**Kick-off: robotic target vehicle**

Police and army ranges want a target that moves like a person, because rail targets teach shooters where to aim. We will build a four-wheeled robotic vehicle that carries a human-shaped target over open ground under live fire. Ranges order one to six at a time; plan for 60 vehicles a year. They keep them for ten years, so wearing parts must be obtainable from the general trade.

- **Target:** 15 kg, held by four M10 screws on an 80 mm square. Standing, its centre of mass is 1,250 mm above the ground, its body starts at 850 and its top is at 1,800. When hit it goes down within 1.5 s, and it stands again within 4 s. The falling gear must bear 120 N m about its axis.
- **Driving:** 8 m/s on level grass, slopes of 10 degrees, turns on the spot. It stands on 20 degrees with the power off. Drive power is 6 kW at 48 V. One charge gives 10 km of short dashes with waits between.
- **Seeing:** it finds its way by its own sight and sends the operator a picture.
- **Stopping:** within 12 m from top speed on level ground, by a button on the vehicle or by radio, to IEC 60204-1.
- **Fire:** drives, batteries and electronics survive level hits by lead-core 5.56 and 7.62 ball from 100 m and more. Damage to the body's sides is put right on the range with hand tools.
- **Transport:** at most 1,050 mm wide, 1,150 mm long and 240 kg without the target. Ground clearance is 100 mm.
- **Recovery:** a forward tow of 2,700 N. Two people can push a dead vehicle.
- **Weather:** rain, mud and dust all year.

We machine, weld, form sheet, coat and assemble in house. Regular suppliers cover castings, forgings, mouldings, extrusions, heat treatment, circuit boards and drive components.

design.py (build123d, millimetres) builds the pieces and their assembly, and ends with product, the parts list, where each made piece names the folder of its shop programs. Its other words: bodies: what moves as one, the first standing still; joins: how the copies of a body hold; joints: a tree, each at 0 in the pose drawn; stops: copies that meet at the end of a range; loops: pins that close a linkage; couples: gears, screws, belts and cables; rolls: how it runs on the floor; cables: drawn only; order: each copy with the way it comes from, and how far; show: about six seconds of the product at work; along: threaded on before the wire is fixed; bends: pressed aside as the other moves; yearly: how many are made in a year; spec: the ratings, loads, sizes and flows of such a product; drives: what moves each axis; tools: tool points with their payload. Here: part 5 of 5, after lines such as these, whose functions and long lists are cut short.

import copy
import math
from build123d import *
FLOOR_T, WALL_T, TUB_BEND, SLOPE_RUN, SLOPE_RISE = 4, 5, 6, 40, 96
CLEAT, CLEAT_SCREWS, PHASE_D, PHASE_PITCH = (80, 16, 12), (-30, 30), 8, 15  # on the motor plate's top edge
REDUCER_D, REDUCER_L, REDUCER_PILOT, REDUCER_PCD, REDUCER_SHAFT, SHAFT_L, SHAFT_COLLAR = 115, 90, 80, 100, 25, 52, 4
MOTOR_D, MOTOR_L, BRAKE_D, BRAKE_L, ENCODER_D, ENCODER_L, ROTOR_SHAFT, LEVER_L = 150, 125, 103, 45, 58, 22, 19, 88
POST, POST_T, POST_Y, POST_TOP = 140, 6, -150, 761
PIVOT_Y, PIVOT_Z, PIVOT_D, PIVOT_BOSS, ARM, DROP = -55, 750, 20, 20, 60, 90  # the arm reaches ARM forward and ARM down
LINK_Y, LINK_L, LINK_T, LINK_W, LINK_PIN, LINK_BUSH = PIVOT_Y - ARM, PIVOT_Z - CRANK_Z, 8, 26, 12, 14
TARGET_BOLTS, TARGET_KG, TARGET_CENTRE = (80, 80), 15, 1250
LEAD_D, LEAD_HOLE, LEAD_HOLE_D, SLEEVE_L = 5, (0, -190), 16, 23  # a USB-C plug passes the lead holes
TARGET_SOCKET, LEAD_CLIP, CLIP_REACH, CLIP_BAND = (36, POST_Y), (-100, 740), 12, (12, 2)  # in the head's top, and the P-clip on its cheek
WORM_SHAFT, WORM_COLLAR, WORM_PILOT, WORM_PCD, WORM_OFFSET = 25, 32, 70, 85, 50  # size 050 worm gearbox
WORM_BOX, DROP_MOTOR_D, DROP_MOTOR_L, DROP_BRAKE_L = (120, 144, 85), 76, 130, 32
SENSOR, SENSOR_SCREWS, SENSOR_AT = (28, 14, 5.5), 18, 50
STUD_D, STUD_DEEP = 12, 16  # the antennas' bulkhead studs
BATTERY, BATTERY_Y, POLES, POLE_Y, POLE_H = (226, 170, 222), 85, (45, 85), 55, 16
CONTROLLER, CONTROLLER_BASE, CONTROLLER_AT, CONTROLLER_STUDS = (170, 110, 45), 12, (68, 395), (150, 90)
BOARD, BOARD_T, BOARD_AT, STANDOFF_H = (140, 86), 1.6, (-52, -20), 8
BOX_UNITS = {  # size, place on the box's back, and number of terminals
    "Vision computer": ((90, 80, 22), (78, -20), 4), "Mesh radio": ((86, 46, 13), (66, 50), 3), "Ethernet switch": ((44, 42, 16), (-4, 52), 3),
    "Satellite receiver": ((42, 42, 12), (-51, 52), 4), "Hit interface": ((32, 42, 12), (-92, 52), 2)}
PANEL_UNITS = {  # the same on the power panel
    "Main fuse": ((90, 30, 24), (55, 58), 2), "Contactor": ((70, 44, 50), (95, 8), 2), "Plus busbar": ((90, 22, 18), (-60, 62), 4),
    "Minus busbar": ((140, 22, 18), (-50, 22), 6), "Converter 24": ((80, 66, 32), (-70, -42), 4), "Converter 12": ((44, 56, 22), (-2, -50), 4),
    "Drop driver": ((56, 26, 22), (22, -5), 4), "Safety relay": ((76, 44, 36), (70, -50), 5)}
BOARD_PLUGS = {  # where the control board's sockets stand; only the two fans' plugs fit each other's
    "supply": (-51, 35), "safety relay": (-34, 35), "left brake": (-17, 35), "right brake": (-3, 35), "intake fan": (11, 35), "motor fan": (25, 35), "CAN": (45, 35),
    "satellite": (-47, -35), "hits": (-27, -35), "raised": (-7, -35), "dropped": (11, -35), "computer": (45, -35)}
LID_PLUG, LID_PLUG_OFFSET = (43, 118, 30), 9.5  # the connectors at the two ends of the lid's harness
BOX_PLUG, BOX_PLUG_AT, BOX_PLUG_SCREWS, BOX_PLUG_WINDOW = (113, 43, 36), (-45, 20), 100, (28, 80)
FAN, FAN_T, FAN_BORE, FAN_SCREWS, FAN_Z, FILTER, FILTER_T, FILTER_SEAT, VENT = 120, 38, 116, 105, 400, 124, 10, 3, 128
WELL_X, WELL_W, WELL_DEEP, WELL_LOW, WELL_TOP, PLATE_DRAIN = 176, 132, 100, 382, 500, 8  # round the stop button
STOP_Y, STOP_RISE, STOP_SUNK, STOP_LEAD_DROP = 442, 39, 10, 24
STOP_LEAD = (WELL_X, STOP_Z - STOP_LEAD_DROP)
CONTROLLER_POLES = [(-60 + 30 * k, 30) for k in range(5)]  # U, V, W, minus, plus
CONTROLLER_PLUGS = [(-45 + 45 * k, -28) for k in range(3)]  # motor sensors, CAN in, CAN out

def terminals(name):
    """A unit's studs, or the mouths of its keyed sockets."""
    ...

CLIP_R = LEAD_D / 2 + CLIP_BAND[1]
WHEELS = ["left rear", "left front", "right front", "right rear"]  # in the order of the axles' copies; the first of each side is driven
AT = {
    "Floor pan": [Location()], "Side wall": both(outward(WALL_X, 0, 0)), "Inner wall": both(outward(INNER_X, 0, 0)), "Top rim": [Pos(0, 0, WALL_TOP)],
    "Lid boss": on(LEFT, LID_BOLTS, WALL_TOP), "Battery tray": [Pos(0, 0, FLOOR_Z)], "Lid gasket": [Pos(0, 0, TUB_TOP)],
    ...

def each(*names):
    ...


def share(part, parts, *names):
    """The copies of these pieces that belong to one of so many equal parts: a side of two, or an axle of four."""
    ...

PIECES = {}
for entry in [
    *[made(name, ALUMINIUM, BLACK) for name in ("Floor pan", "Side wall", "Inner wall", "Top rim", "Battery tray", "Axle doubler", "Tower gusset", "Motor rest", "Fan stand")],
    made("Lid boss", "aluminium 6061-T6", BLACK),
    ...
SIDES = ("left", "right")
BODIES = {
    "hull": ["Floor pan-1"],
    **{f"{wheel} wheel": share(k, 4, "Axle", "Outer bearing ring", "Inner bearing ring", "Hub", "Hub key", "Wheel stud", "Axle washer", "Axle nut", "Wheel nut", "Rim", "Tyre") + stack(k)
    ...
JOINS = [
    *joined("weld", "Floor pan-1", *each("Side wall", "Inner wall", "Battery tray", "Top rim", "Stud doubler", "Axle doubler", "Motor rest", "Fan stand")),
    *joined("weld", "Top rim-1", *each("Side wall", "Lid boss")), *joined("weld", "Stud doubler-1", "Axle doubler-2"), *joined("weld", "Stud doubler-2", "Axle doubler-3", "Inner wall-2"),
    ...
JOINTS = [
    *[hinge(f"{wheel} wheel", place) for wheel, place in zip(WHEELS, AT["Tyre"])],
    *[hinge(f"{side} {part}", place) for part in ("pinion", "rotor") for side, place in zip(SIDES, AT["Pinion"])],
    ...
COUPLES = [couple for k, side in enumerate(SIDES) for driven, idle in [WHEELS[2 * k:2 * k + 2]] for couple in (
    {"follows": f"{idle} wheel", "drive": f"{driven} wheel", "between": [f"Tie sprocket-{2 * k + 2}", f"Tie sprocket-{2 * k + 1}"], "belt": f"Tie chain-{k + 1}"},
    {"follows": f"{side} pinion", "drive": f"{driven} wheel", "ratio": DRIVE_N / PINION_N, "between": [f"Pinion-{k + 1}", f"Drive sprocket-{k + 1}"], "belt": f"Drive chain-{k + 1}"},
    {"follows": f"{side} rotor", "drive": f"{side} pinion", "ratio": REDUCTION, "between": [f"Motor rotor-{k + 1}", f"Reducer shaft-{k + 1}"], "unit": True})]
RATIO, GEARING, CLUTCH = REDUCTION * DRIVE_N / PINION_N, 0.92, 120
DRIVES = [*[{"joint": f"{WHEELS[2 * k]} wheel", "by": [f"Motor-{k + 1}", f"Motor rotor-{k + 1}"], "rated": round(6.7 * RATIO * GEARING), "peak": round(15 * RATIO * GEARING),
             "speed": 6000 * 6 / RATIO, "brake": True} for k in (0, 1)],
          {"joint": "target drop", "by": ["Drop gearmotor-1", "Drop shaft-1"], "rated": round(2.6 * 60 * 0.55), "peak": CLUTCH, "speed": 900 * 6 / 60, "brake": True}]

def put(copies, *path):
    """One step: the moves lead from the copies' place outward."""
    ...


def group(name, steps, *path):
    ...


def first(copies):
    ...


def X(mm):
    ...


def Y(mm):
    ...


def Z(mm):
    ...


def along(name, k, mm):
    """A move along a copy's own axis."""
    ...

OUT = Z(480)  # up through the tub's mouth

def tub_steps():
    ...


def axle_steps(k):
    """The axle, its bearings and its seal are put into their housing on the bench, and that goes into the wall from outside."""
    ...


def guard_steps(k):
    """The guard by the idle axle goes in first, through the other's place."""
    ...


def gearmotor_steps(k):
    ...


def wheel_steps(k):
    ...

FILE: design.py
BOX_STEPS = [first("Electronics box-1"), put(each("Box nut"), X(80)), put(each("Board standoff"), X(30)), put(each("Grommet"), Z(30)),
             put(each("Box mount"), X(30)), put(each("Box mount screw"), X(-90)), put(each(*BOX_UNITS), X(-90)), put(each("Box unit screw"), X(40)),
             put("Control board-1", X(-90)), put(each("Board screw"), X(-90)),
             *group("box lid", [first("Box lid-1"), put("Box connector-1", X(-30)), put(each("Connector screw"), X(30))], X(-30)), put(each("Box lid screw"), X(-60))]
PANEL_STEPS = [first("Power panel-1"), put(each("Panel spacer"), X(-30)), put(each("Panel screw"), X(30)), put(each(*PANEL_UNITS), X(80)), put(each("Panel unit screw"), X(-30))]
CAMERA_STEPS = [first("Camera bracket-1"), put(each("Camera mount"), Y(30)), put(each("Bracket screw"), Y(-50)), put("Stereo camera-1", Y(-50)), put(each("Camera screw"), Y(70)),
                *group("hood back", [first("Hood back-1"), put("Hood gasket-1", Y(-30))], Y(30)), put(each("Camera mount screw"), Y(30))]
HOOD_STEPS = [first("Hood shell-1"), put(each("Hood liner"), Y(140)), put("Face plate-1", Y(-60)), put(each("Hood lug"), Y(30)), put(each("Window gasket"), Y(140)), put(each("Window"), Y(140)),
              *group("camera", CAMERA_STEPS, Y(120)), put(each("Hood back screw"), Y(30))]
HEAD_STEPS = [first("Head pan-1"), put(each("Head socket"), Z(-60)), put(each("Head cheek"), Z(-130)), put(each("Stop plate"), Z(-100)),
              put("Head side-1", X(30)), put("Head side-2", X(-30)), put("Head front-1", Y(-30)), put(each("Head rear"), Y(60)),
              put("Target socket-1", Z(-160)), put("Lead clip-1", X(110)), put("Lead clip screw-1", X(110)),
              *group("link", [first("Link-1"), put(each("Link bush"), X(-30))], Z(-100)), put("Head pin-1", X(110)), put("Head pin nut-1", X(-110))]
POST_STEPS = [first("Post front-1"), put("Buffer shelf-1", Z(60)), put(each("Post side"), Y(60)), put("Post rear-1", Y(60)), put("Post foot-1", Z(-30)), put(each("Pivot lug"), Y(60)),
              put("Pivot bush-1", X(-17), Z(60)), put("Pivot bush-2", X(17), Z(60)), put("Buffer-1", Z(60))]
HANGER_STEPS = [first("Hanger top-1"), put("Hanger-1", Z(-30)), put("Buffer shelf-2", X(120)), put(each("Drop sensor"), X(120)), put(each("Sensor screw"), X(120))]
DOWNWARD = Z(-260)  # past the lid's feet

LID_STEPS = [first("Lid plate-1"), put("Side skirt-1", X(30)), put("Side skirt-2", X(-30)), put("Front skirt-1", Y(-30)), put("Rear skirt-1", Y(30)),
             put(each("Lifting socket", "Lid foot", "Outlet lip"), Z(-60)), put(each("Socket plug"), Z(30)),
             *group("hood", HOOD_STEPS, Z(60)), put(each("Hood screw"), DOWNWARD), put("Link boot-1", Z(110)), *group("post", POST_STEPS, Z(120)),
             *group("hanger", HANGER_STEPS, DOWNWARD), put(each("Post bolt", "Lid grommet"), DOWNWARD),
             put(each("Drop gearmotor", "Drop brake", "Drop shaft"), X(-40), DOWNWARD), put(each("Gearmotor screw"), X(70), DOWNWARD), put("Crank key-1", along("Crank key", 0, 10), X(30), DOWNWARD),
             put("Crank-1", X(25), DOWNWARD), put("Crank washer-1", X(20), DOWNWARD), put("Crank screw-1", X(30), DOWNWARD), put("Buffer-2", Z(15), X(60), DOWNWARD),
             *group("head", HEAD_STEPS, Z(460)), put("Pivot pin-1", X(120)), put("Circlip-1", X(-60)), put(each("Pin set screw"), Z(60)), put("Crank pin-1", X(40), DOWNWARD),
             *group("hinge shroud", [first("Hinge shroud-1"), put("Shroud floor-1", Z(-30))], Y(80)), put(each("Shroud screw"), Z(-30), Y(80)),
             put("Post cap-1", Z(80)), put("Mast-1", Z(60)), put("Lid connector-1", DOWNWARD), put(each("Clip washer"), Z(300)), put(each("Clip screw"), Z(300)),
             put(each("Whip antenna", "Satellite antenna"), Z(60)),
             *[put([f"Rod antenna base-{k + 1}", f"Rod antenna cap-{k + 1}", rod], Z(60)) for k, rod in enumerate(each("Blue rod antenna", "White rod antenna"))], put(each("Antenna nut"), DOWNWARD)]
REAR_STEPS = [first("Rear plate-1"), put(each("Guard stud", "Cowl stud"), Y(90)), put(each("Splash lip", "Stop well"), Y(110)), put("Well floor-1", Z(-200)),
              *group("stop button", [first("Stop bracket-1"), put("Stop contacts-1", Z(-80)), put("Stop button-1", Z(40))], Z(130)), put(each("Stop bracket screw"), Z(130))]

ORDER = [
    *tub_steps(), *[step for k in (0, 1) for step in (put(f"Chin plate-{k + 1}", along("Chin plate", k, 60)), put(share(k, 2, "Chin screw"), along("Chin plate", k, 60)))],
    *group("front armour", [first("Front plate-1"), put("Tow eye-1", Y(-30)), put(each("Front stud"), Y(30))], Y(-60)), put(each("Front screw"), Y(-40)),
    *[put(f"Front {what}-{k + 1}", Y(20), X(-40 * s), OUT) for k, s in enumerate((1, -1)) for what in ("washer", "nut")],
    *[step for k in range(4) for step in axle_steps(k)], *[{"put": [chain], "in_place": "threaded"} for chain in each("Tie chain")], put("Stop grommet-1", Y(-45), OUT),
    put("Fan-1", Y(-30), OUT), put("Fan filter-1", Y(30)), put(each("Fan screw"), Y(30)), put("Fan-2", Y(130), OUT), put(each("Stand screw"), OUT),
    put(each("Release handle", "Isolator knob", "Charge socket"), Y(40)), put(each("Charge socket back", "Isolator body"), Y(-60), X(30), OUT),
    put(each("Release body", "Release switch"), Y(-60), X(30), OUT),
    *group("electronics", BOX_STEPS, X(-60), OUT), put(share(0, 2, "Wall screw"), X(30)),
    *group("power panel", PANEL_STEPS, X(5), Y(-20), X(150), OUT), put(share(1, 2, "Wall screw"), X(-30)),
    *gearmotor_steps(0), *gearmotor_steps(1),
    *[step for k, s in enumerate((1, -1)) for step in (
        *group(f"{SIDES[k]} armour", [first(f"Side plate-{k + 1}"), put(f"Jack block-{k + 1}", X(30 * s))], X(180 * s)),
        put(share(k, 2, "Side screw"), X(180 * s)), put(f"Jack screw-{k + 1}", Y(60 * s), X(180 * s)))],
    *group("rear armour", REAR_STEPS, Y(60)), put(each("Rear screw"), Y(120)),
    *group("switch guard", [first("Switch guard-1"), put(each("Guard end"), Y(-60))], Y(80)),
    *group("cowl", [first("Vent baffle-1"), put("Baffle roof-1", Z(30))], Y(100)), put(each("Wing nut"), Y(60)),
    *[step for k in range(4) for step in wheel_steps(k)],
    # What follows comes out again with the wheels and the armour on.
    *[step for k, s in enumerate((1, -1)) for step in (
        *group(f"{SIDES[k]} chain cover", [first(f"Chain cover-{k + 1}"), put(f"Cover gasket-{k + 1}", X(-30 * s))], X(12 * s), OUT), put(share(k, 2, "Cover screw"), X(240 * s)),
        put(f"Motor controller-{k + 1}", X(-25 * s), Z(40), X(-130 * s), OUT), put(share(k, 2, "Controller nut"), X(-170 * s), OUT))],
    put("Brake chopper-1", Y(-40), Z(-45), Y(-200), OUT), put(each("Chopper nut"), Y(-60), Z(-45), Y(-180), OUT), *guard_steps(0), *guard_steps(1),
    *[put(liner, along("Tray liner", k, 12), OUT) for k, liner in enumerate(each("Tray liner"))], put("Battery-1", OUT), put("Battery-2", OUT),
    put(each("Battery pad"), OUT), put(each("Battery strap"), OUT), put(each("Strap screw"), OUT),
    put("Lid gasket-1", Z(30)), *group("lid", LID_STEPS, Z(220)), put(each("Lid washer"), Z(120)), put(each("Lid bolt"), Z(120)),
]

# ---------------------------------------------------------------- cables
def point(name, place, k=0):
    return (AT[name][k] * Pos(*place)).position


def terminal(name, n):
    return point(name, terminals(name)[n])


def pole(pack, n):
    """0 is minus and 1 is plus."""
    return point("Battery", (POLES[n], POLE_Y, BATTERY[2] + POLE_H - 5), pack)


def stud(side, n):
    return point("Motor controller", (*CONTROLLER_POLES[n], CONTROLLER[2] + 8), side)


def plug(side, n):
    return point("Motor controller", (*CONTROLLER_PLUGS[n], CONTROLLER[2] + 12), side)


def phase(side, n):
    return point("Motor", (PHASE_PITCH * (n - 1), MOTOR_D / 2 + 9, -REDUCER_L - 10), side)


def brake(side):
    return point("Motor brake", (-BRAKE_D / 2, 0, -REDUCER_L - MOTOR_L - 30), side)


def encoder(side):
    return point("Motor encoder", (-ENCODER_D / 2, 0, -REDUCER_L - MOTOR_L - BRAKE_L - 10), side)


def socket(what):
    return point("Control board", (*BOARD_PLUGS[what], BOARD_T))


def aerial(name, k):
    return point(name, (0, 0, -STUD_DEEP - 6), k)


def lid_port(side, n):
    """Where a lead enters the lid's connector: side 1 faces the antennas, and side -1 the post."""
    return point("Lid connector", (side * LID_PLUG[0] / 2, 16 * (n - 2.5), LID_PLUG[2] - 8))


def box_port(column, n):
    """Where a lead leaves the back of the box's connector."""
    return point("Box connector", (16 * (n - 2), 7 * column, 0))


def release(side):
    return point("Release body", (8 - 16 * side, 0, -FLOOR_T - 40))


def brake_lever(side):
    return point("Motor brake", (0, -LEVER_L, -REDUCER_L - MOTOR_L - 2), side)


def cable(d, colour, *corners, bend=3.3, body="hull"):
    """Straight runs between the corners, which are rounded to so many diameters."""
    points, radius = [Vector(p) for p in corners], bend * d
    ways = [(b - a).normalized() for a, b in zip(points, points[1:])]
    run = [(points[0], ways[0])]
    for p, a, b in zip(points[1:], ways, ways[1:]):
        half = math.radians(a.get_angle(b)) / 2
        if (p - a * radius * math.tan(half) - run[-1][0]).dot(a) > 1:
            run.append((p - a * radius * math.tan(half), a))
        run += [(p + (b - a).normalized() * radius * (1 / math.cos(half) - 1), (a + b).normalized()), (p + b * radius * math.tan(half), b)]
    run.append((points[-1], ways[-1]))
    return {"d": d, "finish": f"{colour} rubber", "through": [[body, [round(v, 2) for v in p], [round(v, 3) for v in way]] for p, way in run]}


def phase_lead(side, n):
    """It rises from the controller, passes the tower's open slot, and is held in the cleat, which moves with the gearmotor."""
    s, start, end, cleat = (1, -1)[side], stud(side, n), phase(side, n), point("Phase cleat", (0, 0, CLEAT[2]), 2 * side)
    x = s * (190 + 11 * n)
    return cable(PHASE_D, "orange", start, (x, start.Y, cleat.Z), (x, end.Y, cleat.Z), (s * 120, end.Y, cleat.Z), (s * 85, end.Y, end.Z), end)


def target_lead():
    """It runs inside the post, from the socket and the clip on the head to the sleeve in the post's foot, with 100 of slack for the drop."""
    clip = point("Lead clip", (CLIP_REACH, 0, CLIP_R))
    head = cable(LEAD_D, "black", point("Target socket", (0, 0, -15)), (*TARGET_SOCKET, 763), (clip.X, clip.Y, 763), clip - (0, 0, CLIP_BAND[0] / 2), body="head")
    post = cable(LEAD_D, "black", (46, -150, 660), (46, -195, 660), (46, -195, 600), (*LEAD_HOLE, 600), (*LEAD_HOLE, 512), (0, -241, 512), (38, -241, 512), (50, -241, 521), lid_port(-1, 3))
    return {**head, "through": head["through"] + post["through"]}


# Rails
#   48 V, 160 A rated and 280 A for seconds: two 30 Ah packs in parallel, 175 A main fuse, isolator, contactor, plus busbar; 25 mm2 (d 9). It feeds both motor controllers and the drop driver.
#   The brake chopper lies on the busbars, on the drives' side of the contactor; 16 mm2 (d 8). It takes what the motors give back when the packs are full or the contactor opens.
#   48 V ahead of the contactor: the two converters. The charge socket joins between fuse and isolator; 4 mm2.
#   Each thin lead from a 48 V stud is sheathed, about 0.3 m long at most, and ends at the fuse of its own unit.
#   24 V, 10 A: Converter 24. It feeds the safety relay and the control board, and through them the contactor's coil, the brakes, the fans and the drop sensors.
#   12 V, 5 A: Converter 12. It feeds the vision computer, with the camera on its USB, and the Ethernet switch, with the radio on its Ethernet.
#   5 V, 1 A and 3.3 V: made on the control board, for its own chips, the gate drivers, the satellite receiver and the hit interface.
# Loads and inputs
#   Wheel motors: their side's motor controller, limited to 140 A, three phases of 16 mm2 (d 8); Hall sensors and encoder on one screened cable to the same controller.
#   Brakes: low-side drivers on the control board, fed through the safety relay. Two Bowden cables lead their hand releases to the latching handle on the rear wall.
#   Release switch: its two contacts lie in series with the stop button's. While the handle is out the safety relay stays tripped, and the vehicle doesn't drive.
#   Fans: a low-side driver on the board. One draws air in under the rear cowl and over the rear motor, the other blows up at the front motor; the air leaves behind the front skirt.
#   Drop motor: the drop driver; phases, Hall sensors and the brake's coil in one cable. Drop sensors: two inputs of the board. The board commands the three drivers over CAN.
#   Stop button and wireless stop: the safety relay's two channels, stop category 1 of IEC 60204-1. Its instant contacts break the 24 V run line, a fourth core of the CAN cables,
#   and the controllers brake the motors by themselves. After 2.5 s its delayed contacts open the contactor and cut the brakes' supply.
#   The board drops the brakes sooner if the vehicle stands, or doesn't slow. Their coils are clamped at 33 V, so that they fall in fast.
# A cable of d 3 to 6 between units holds all cores of its circuit, unless its comment names one pole.
# The cables pass round the packs and under the gearmotors, so that these lift out. The lid's eleven leads end at its connector; from there one harness,
# long enough to raise the lid by 400, goes to the plug on the electronics box.
# Plugs, ring lugs, the rubber boots on the studs and the cable ties are left out
CABLES = [
    cable(9, "red", pole(0, 1), (85, 30, 370), (85, 30, 434), (85, 94, 434), (85, 94, 370), pole(1, 1)),  # packs' plus poles
    cable(9, "black", pole(0, 0), (45, 30, 370), (45, 30, 434), (45, 94, 434), (45, 94, 370), pole(1, 0)),  # packs' minus poles
    cable(9, "red", pole(1, 1), (85, 186, 370), (85, 186, 306), (-63, 186, 306), (-83, 202, 306), (-128, 202, 306), (-128, 202, 400), (-213, 202, 400),
          terminal("Main fuse", 0)),  # packs to the fuse
    cable(9, "black", pole(1, 0), (10, 140, 370), (-40, 170, 367), (-150, 170, 367), (-150, 170, 466), (-219, 142, 466),
          terminal("Minus busbar", 3)),  # packs to the minus busbar
    cable(9, "red", terminal("Main fuse", 1), (-213, 268, 502), (-213, 346, 502), (-144, 346, 502), (-144, 346, 411),
          point("Isolator body", (-26, 13, -32))),  # fuse to the isolator
    cable(9, "red", point("Isolator body", (-26, -13, -32)), (-136, 346, 385), (-136, 346, 312), (-136, 234, 312), (-200, 234, 312), (-200, 298, 312), (-200, 298, 362),
          (-187, 298, 380), terminal("Contactor", 1)),  # isolator to the contactor
    cable(9, "red", terminal("Contactor", 0), (-187, 252, 360), (-187, 153, 360), (-187, 153, 411), (-219, 153, 431),
          terminal("Plus busbar", 3)),  # contactor to the plus busbar
    cable(9, "red", terminal("Plus busbar", 0), (-219, 87, 506), (-219, -8, 506), (-219, -8, 465), (-210, -8, 449), stud(1, 4)),  # right controller, plus
    cable(9, "black", terminal("Minus busbar", 0), (-219, 22, 422), (-219, 22, 381), (-210, 22, 365), (-210, 22, 324), (-210, -42, 324), (-210, -42, 391),
          (-210, -38, 403), stud(1, 3)),  # right controller, minus
    cable(9, "red", terminal("Plus busbar", 1), (-171, 109, 462), (-171, 109, 312), (-171, 213, 312), (135, 213, 312), (135, 139, 312), (210, 139, 312), (210, 5, 312),
          (210, 5, 390), (210, 8, 402), stud(0, 4)),  # left controller, plus
    cable(9, "black", terminal("Minus busbar", 1), (-159, 95, 422), (-159, 95, 324), (-159, 299, 324), (127, 299, 324), (127, 143, 324), (210, 143, 324), (210, 41, 324),
          (210, 41, 394), (210, 38, 404), stud(0, 3)),  # left controller, minus
    cable(8, "red", terminal("Plus busbar", 2), (-219, 131, 506), (-163, 131, 506), (-163, 131, 416), (-163, 326, 416), (-163, 326, 326), (-98, 326, 326),
          terminal("Brake chopper", 0)),  # chopper, plus
    cable(8, "black", terminal("Minus busbar", 5), (-173, 188, 422), (-173, 316, 422), (-173, 316, 336), (-133, 316, 336), (-117, 326, 336), (-79, 326, 336),
          (-79, 326, 275), terminal("Brake chopper", 1)),  # chopper, minus
    *[phase_lead(side, n) for side in (0, 1) for n in (0, 1, 2)],  # wheel motors, phases U, V and W
    cable(4, "red", point("Charge socket back", (-13, 6, -28)), (-179, 350, 348), (-179, 322, 348), (-179, 322, 434), (-213, 322, 434), (-213, 268, 434),
          terminal("Main fuse", 1)),  # charge socket, plus
    cable(4, "black", point("Charge socket back", (-13, -6, -28)), (-179, 350, 336), (-179, 310, 336), (-179, 310, 380), (-219, 310, 380), (-219, 168, 380),
          (-219, 168, 398), (-219, 165, 406), terminal("Minus busbar", 4)),  # charge socket, minus
    cable(3, "red", terminal("Plus busbar", 2), (-219, 131, 395), (-219, 167, 395), (-193, 167, 395), (-193, 195, 395), terminal("Drop driver", 1)),  # drop driver, plus
    cable(3, "black", terminal("Minus busbar", 4), (-187, 165, 422), (-187, 165, 392), (-187, 209, 392), (-203, 209, 392), (-209, 209, 395),
          terminal("Drop driver", 2)),  # drop driver, minus
    cable(3, "black", terminal("Minus busbar", 2), (-159, 118, 422), (-159, 118, 385), (-177, 118, 385), (-195, 100, 385),
          terminal("Converter 24", 1)),  # 24 V converter, minus
    cable(3, "red", terminal("Contactor", 1), (-187, 298, 432), (-187, 80, 432), (-187, 80, 385), terminal("Converter 24", 0)),  # 24 V converter, plus
    cable(3, "black", terminal("Minus busbar", 4), (-219, 165, 446), (-181, 165, 446), (-181, 165, 400), (-181, 173, 392), (-181, 173, 372),
          terminal("Converter 12", 1)),  # 12 V converter, minus
    cable(3, "red", terminal("Contactor", 1), (-163, 298, 408), (-163, 162, 408), (-163, 162, 384), (-193, 162, 384), (-205, 162, 372),
          terminal("Converter 12", 0)),  # 12 V converter, plus
    cable(4, "grey", terminal("Converter 24", 3), (-167, 140, 385), (-167, 140, 350), (-167, 235, 350), terminal("Safety relay", 1)),  # 24 V to the safety relay
    cable(4, "grey", terminal("Converter 24", 2), (-189, 120, 385), (-189, 120, 307), (-189, 228, 307), (141, 228, 307), (141, 154, 307), (217, 154, 307),
          (217, -36, 307), (188, -36, 307), (188, -36, 509), (188, -75, 509), (188, -75, 441), (188, -77, 433), (188, -77, 415), socket("supply")),  # 24 V to the board
    cable(4, "grey", terminal("Converter 12", 2), (-195, 184, 372), (-195, 184, 310), (-195, -150, 310), (-121, -150, 310), (-121, -178, 310), (121, -178, 310),
          (121, -324, 310), (184, -324, 310), (184, -324, 508), (184, -285, 508), (184, -285, 451), (184, -269, 435), (184, -269, 414),
          terminal("Vision computer", 2)),  # 12 V to the computer
    cable(4, "grey", terminal("Converter 12", 3), (-173, 195, 372), (-173, 195, 318), (-201, 195, 318), (-201, -151, 318), (-119, -151, 318), (-119, -183, 318),
          (123, -183, 318), (123, -213, 318), (153, -213, 318), (153, -213, 508), (184, -213, 508), (184, -243, 508), (184, -243, 443), (216, -243, 443),
          (216, -215, 443), (188, -215, 443), (188, -193, 443), (188, -183, 452), (188, -161, 452), terminal("Ethernet switch", 0)),  # 12 V to the switch
    cable(4, "yellow", terminal("Safety relay", 3), (-189, 265, 350), (-179, 275, 350), (-158, 275, 350), (-158, 275, 394),
          point("Contactor", (0, -14, 50))),  # contactor's coil
    cable(5, "yellow", point("Stop contacts", (0, -19, -STOP_LEAD_DROP)), (WELL_X, 350, STOP_LEAD[1]), (WELL_X, 359, 512), (-186, 359, 512),
          point("Release switch", (-24, 12, -19))),  # stop button to the release handle's switch, two channels
    cable(5, "yellow", point("Release switch", (-31, 0, -21)), (-124, 357, 456), (-124, 357, 400), (-124, 287, 400), (-124, 287, 334), (-142, 287, 334), (-156, 280, 334), (-172, 280, 334), (-188, 280, 350),
          terminal("Safety relay", 4)),  # and on to the safety relay, two channels
    cable(5, "yellow", terminal("Safety relay", 0), (-179, 220, 350), (-179, 184, 350), (-179, 184, 310), (-179, 222, 310), (121, 222, 310), (121, 222, 274),
          (121, 184, 274), (121, 184, 318), (121, 106, 318), (180, 106, 318), (180, -36, 318), (180, -36, 514), (180, -75, 514), (180, -75, 461), (180, -94, 441),
          (180, -94, 415), socket("safety relay")),  # safety relay to the board: brake supply and run line
    cable(6, "grey", encoder(0), (-125, 193, 389), (-125, 193, 445), (121, 193, 445), (121, 193, 401), (121, 113, 401), (121, 113, 357), (175, 113, 357), (189, 113, 367),
          plug(0, 0)),  # left motor, Hall sensors and encoder
    cable(6, "grey", encoder(1), (125, -193, 389), (125, -193, 323), (-119, -193, 323), (-119, -193, 367), (-119, -149, 367), (-151, -149, 367), (-187, -113, 367),
          plug(1, 0)),  # right motor, Hall sensors and encoder
    cable(4, "green", plug(1, 1), (-170, -68, 367), (-170, -68, 327), (-198, -68, 327), (-198, 176, 327), (-198, 176, 365), (-198, 181, 373), (-198, 181, 395),
          terminal("Drop driver", 0)),  # CAN to the drop driver
    cable(4, "green", plug(0, 1), (184, 68, 367), (184, 106, 367), (120, 106, 367), (120, 106, 337), (120, 178, 337), (-120, 178, 337), (-120, 104, 337),
          (-120, 104, 367), (-170, 104, 367), (-170, -23, 367), plug(1, 2)),  # CAN between the controllers
    cable(4, "green", plug(0, 2), (188, 23, 367), (188, -21, 367), (242, -21, 367), (242, -201, 367), (242, -201, 509), (184, -201, 509), (184, -201, 465),
          (212, -201, 465), (212, -173, 465), (166, -173, 465), (166, -173, 407), (188, -173, 407), (198, -173, 415), socket("CAN")),  # CAN, left controller to the board
    cable(5, "black", release(0), (-218, 262, 456), (-98, 262, 456), (-98, 366, 456), (-98, 366, 310), (34, 366, 310), (34, 250, 310), (-30, 250, 310), (-52, 250, 301),
          brake_lever(0), bend=10),  # left brake's release
    cable(4, "yellow", brake(0), (-100, 180, 389), (-100, 180, 425), (138, 180, 425), (138, 152, 425), (200, 152, 425), (200, -26, 425), (200, -26, 447), (188, -26, 459),
          (188, -26, 515), (188, -117, 515), (188, -117, 469), (188, -111, 459), (188, -111, 415), socket("left brake")),  # left brake
    cable(5, "black", release(1), (-202, 310, 456), (-146, 220, 486), (-146, -70, 486), (-126, -184, 486), (-126, -184, 301), (-20, -250, 301), brake_lever(1),
          bend=10),  # right brake's release
    cable(4, "yellow", brake(1), (100, -176, 389), (100, -176, 421), (100, -204, 421), (152, -204, 421), (152, -204, 509), (188, -204, 509), (188, -161, 509),
          (188, -161, 457), (188, -133, 457), (160, -133, 457), (160, -133, 415), (182, -133, 415), (192, -125, 415), socket("right brake")),  # right brake
    cable(3, "grey", point("Fan", (FAN / 2, -40, FAN_T - 8)), (138, 344, 360), (138, 344, 322), (138, 154, 322), (194, 154, 322), (194, 154, 420), (194, -34, 420),
          (194, -34, 508), (194, -124, 508), (181, -138, 508), (181, -155, 508), (181, -155, 467), (181, -115, 467), (181, -115, 409), (181, -139, 409), (201, -139, 409),
          (209, -139, 415), socket("intake fan")),  # intake fan
    cable(3, "grey", point("Fan", (40, FAN / 2, 8), 1), (40, -174, 222), (40, -174, 306), (152, -174, 306), (152, -163, 345), (152, -163, 504),
          (181, -163, 504), (181, -163, 459), (181, -187, 459), (181, -187, 425), (181, -153, 425), (199, -153, 425), (209, -153, 415), socket("motor fan")),  # motor fan
    cable(16, "black", point("Lid connector", (0, 0, LID_PLUG[2])), (87.5, -233, 452), (87.5, -130, 452), (32, -20, 452), (32, 150, 452), (138, 150, 452),
          point("Box connector", (32, BOX_PLUG[1] / 2 - 3, BOX_PLUG[2] / 2))),  # the lid's harness
    cable(5, "black", point("Stereo camera", (100, 0, 0)), (35, -349, 593), (35, -349, 518), (35, -303, 518), (35, -295, 521), (35, -273, 521),
          lid_port(-1, 5)),  # camera
    target_lead(),
    cable(6, "grey", point("Drop gearmotor", (180, DROP_MOTOR_D / 2 - WORM_OFFSET, -WORM_BOX[2] / 2)), (-76, 125, 534), (-76, -257, 534), (34, -257, 534),
          (48, -257, 521), lid_port(-1, 4)),  # drop motor and its brake
    cable(6, "grey", point("Box connector", (-BOX_PLUG[0] / 2, 0, BOX_PLUG[2] / 2)), (138, -135, 310), (182, -135, 310), (182, 109, 310), (118, 109, 310),
          (118, 175, 310), (118, 175, 266), (-78, 175, 266), (-78, 175, 336), (-78, 223, 336), (-178, 223, 336), (-178, 223, 395),
          terminal("Drop driver", 3)),  # drop motor to its driver
    cable(3, "grey", point("Drop sensor", (-SENSOR[0] / 2, 0, SENSOR[2] / 2)), (-25, -127, 432), (-25, -166, 432), (-25, -166, 521), (-25, -209, 521),
          lid_port(-1, 1)),  # sensor, target raised
    cable(3, "grey", point("Drop sensor", (-SENSOR[0] / 2, 0, SENSOR[2] / 2), 1), (-25, -127, 488), (-25, -166, 488), (7, -166, 488), (7, -166, 512), (7, -225, 512),
          (45, -225, 512), (53, -225, 521), lid_port(-1, 2)),  # sensor, target dropped
    cable(3, "grey", terminal("Satellite receiver", 3), (202, -145, 452), (202, -145, 368), (202, -81, 368), (202, -81, 345),
          socket("satellite")),  # satellite receiver to the board
    cable(3, "grey", terminal("Hit interface", 1), (198, -96, 452), (198, -96, 436), (198, -101, 428), (198, -101, 345), socket("hits")),  # hit interface to the board
    cable(3, "grey", socket("computer"), (192, -173, 345), (192, -224, 345), (192, -224, 414), terminal("Vision computer", 0)),  # board to the computer
    cable(4, "blue", terminal("Vision computer", 1), (190, -247, 414), (190, -176, 414), (190, -176, 452), terminal("Ethernet switch", 1)),  # computer to the switch
    cable(4, "blue", terminal("Ethernet switch", 2), (186, -191, 452), (186, -217, 452), (204, -217, 452), (210, -217, 450),
          terminal("Mesh radio", 0)),  # switch to the radio
    cable(3, "black", aerial("Satellite antenna", 0), (175, -213, 510), (175, -241, 510), (133, -241, 510), (121, -241, 521), lid_port(1, 3)),  # front satellite antenna
    cable(3, "black", aerial("Satellite antenna", 1), (175, -110, 510), (151, -110, 510), (151, -110, 536), (151, -225, 536), (133, -225, 536), (119, -225, 521),
          lid_port(1, 2)),  # rear satellite antenna
    cable(3, "black", aerial("Whip antenna", 0), (81, -311, 510), (99, -311, 510), (111, -311, 521), (129, -311, 521), (129, -273, 521), lid_port(1, 5)),  # front whip
    cable(3, "black", aerial("Rod antenna base", 0), (95, -158, 510), (77, -158, 510), (65, -158, 521), (47, -158, 521), (47, -193, 521),
          lid_port(-1, 0)),  # front rod antenna
    cable(3, "black", aerial("Rod antenna base", 1), (88, -54, 510), (88, -136, 510), (88, -148, 521), (88, -170, 521), (124, -170, 521), (124, -209, 521),
          lid_port(1, 1)),  # rear rod antenna
    cable(3, "black", aerial("Whip antenna", 1), (82, -78, 504), (82, -170, 504), (82, -170, 528), (140, -170, 528), (140, -193, 528), (124, -193, 528), (116, -193, 521),
          lid_port(1, 0)),  # rear whip
    cable(5, "black", box_port(1, 1), (182, -128, 404), (182, -156, 404), (182, -168, 414), (182, -292, 414), terminal("Vision computer", 3)),  # camera to the computer
    cable(5, "black", box_port(-1, 2), (194, -142, 420), (194, -142, 456), (194, -116, 456), (194, -106, 452), (194, -80, 452),
          terminal("Hit interface", 0)),  # target to the hit interface
    cable(3, "black", box_port(-1, 4), (174, -142, 452), (174, -142, 476), (198, -142, 476), (198, -113, 476), (198, -113, 452),
          terminal("Satellite receiver", 0)),  # rear satellite antenna to the receiver
    cable(3, "black", box_port(1, 4), (176, -128, 452), (176, -158, 452), (200, -158, 452), (200, -134, 452),
          terminal("Satellite receiver", 2)),  # front satellite antenna to the receiver
    cable(3, "black", box_port(-1, 3), (180, -142, 436), (180, -166, 436), (180, -166, 462), (180, -124, 462), (198, -124, 462), (208, -124, 452),
          terminal("Satellite receiver", 1)),  # front whip to the receiver, correction link
    cable(3, "black", box_port(1, 3), (200, -128, 436), (200, -128, 460), (200, -218, 460), (200, -228, 450), (200, -246, 450),
          terminal("Mesh radio", 1)),  # front rod antenna to the radio
    cable(3, "black", box_port(1, 2), (196, -128, 420), (196, -275, 420), (196, -275, 450), terminal("Mesh radio", 2)),  # rear rod antenna to the radio
    cable(3, "grey", box_port(-1, 0), (174, -142, 388), (174, -142, 345), (174, -118, 345), (200, -118, 345), (208, -121, 345),
          socket("raised")),  # raised sensor to the board
    cable(3, "grey", box_port(1, 0), (176, -128, 388), (176, -128, 345), (194, -128, 345), (206, -139, 345), socket("dropped")),  # dropped sensor to the board
    cable(3, "black", terminal("Safety relay", 2), (-151, 250, 350), (-151, 250, 326), (-151, 220, 326), (-73, 220, 326), (-73, 176, 326), (119, 176, 326),
          (119, 104, 326), (180, 104, 326), (180, -30, 326), (180, -30, 520), (180, -117, 520), (180, -117, 463), (180, -87, 463), (206, -87, 463), (206, -87, 397),
          (206, -142, 397), (176, -142, 397), (168, -142, 404), box_port(-1, 1)),  # rear whip to the safety relay, wireless stop
]

product = {
    "name": "Robotic target vehicle",
    "yearly": 60,
    "pieces": PIECES,
    "bodies": BODIES,
    "joins": JOINS,
    "joints": JOINTS,
    "loops": [{"between": ["link", "head"], "at": [0, LINK_Y, PIVOT_Z - ARM], "axis": [1, 0, 0]}],
    "stops": [{"joint": "target drop", "at": 0, "between": ["Stop plate-1", "Buffer-1"]}, {"joint": "target drop", "at": DROP, "between": ["Crank-1", "Buffer-2"]}],
    "bends": [["Link boot-1", "Link-1"], ["Buffer-2", "Crank-1"]],
    "couples": COUPLES,
    "drives": DRIVES,
    "tools": [{"on": "Head pan-1", "at": [0, POST_Y, TARGET_CENTRE], "payload_kg": TARGET_KG}],  # the centre of mass of the target, which is bolted on the head
    "rolls": {"along": [0, -1, 0], "wheels": [[f"{wheel} wheel", f"Tyre-{k + 1}"] for k, wheel in enumerate(WHEELS)]},
    "cables": CABLES,
    "order": ORDER,
    "show": [{"move": {"roll": 1200}, "seconds": 1.5}, {"move": {"target drop": DROP}, "seconds": 1}, {"move": {"roll": 0}, "seconds": 1.5}, {"move": {"target drop": 0}, "seconds": 3}],
    "spec": {"grams": 240000,
             "volts": 48, "watts": 6000, "loads": [{"joint": "target drop", "newton_metres": CLUTCH}, {"on": "Tow eye-1", "newtons": 2700, "way": [0, -1, 0]}]},
}
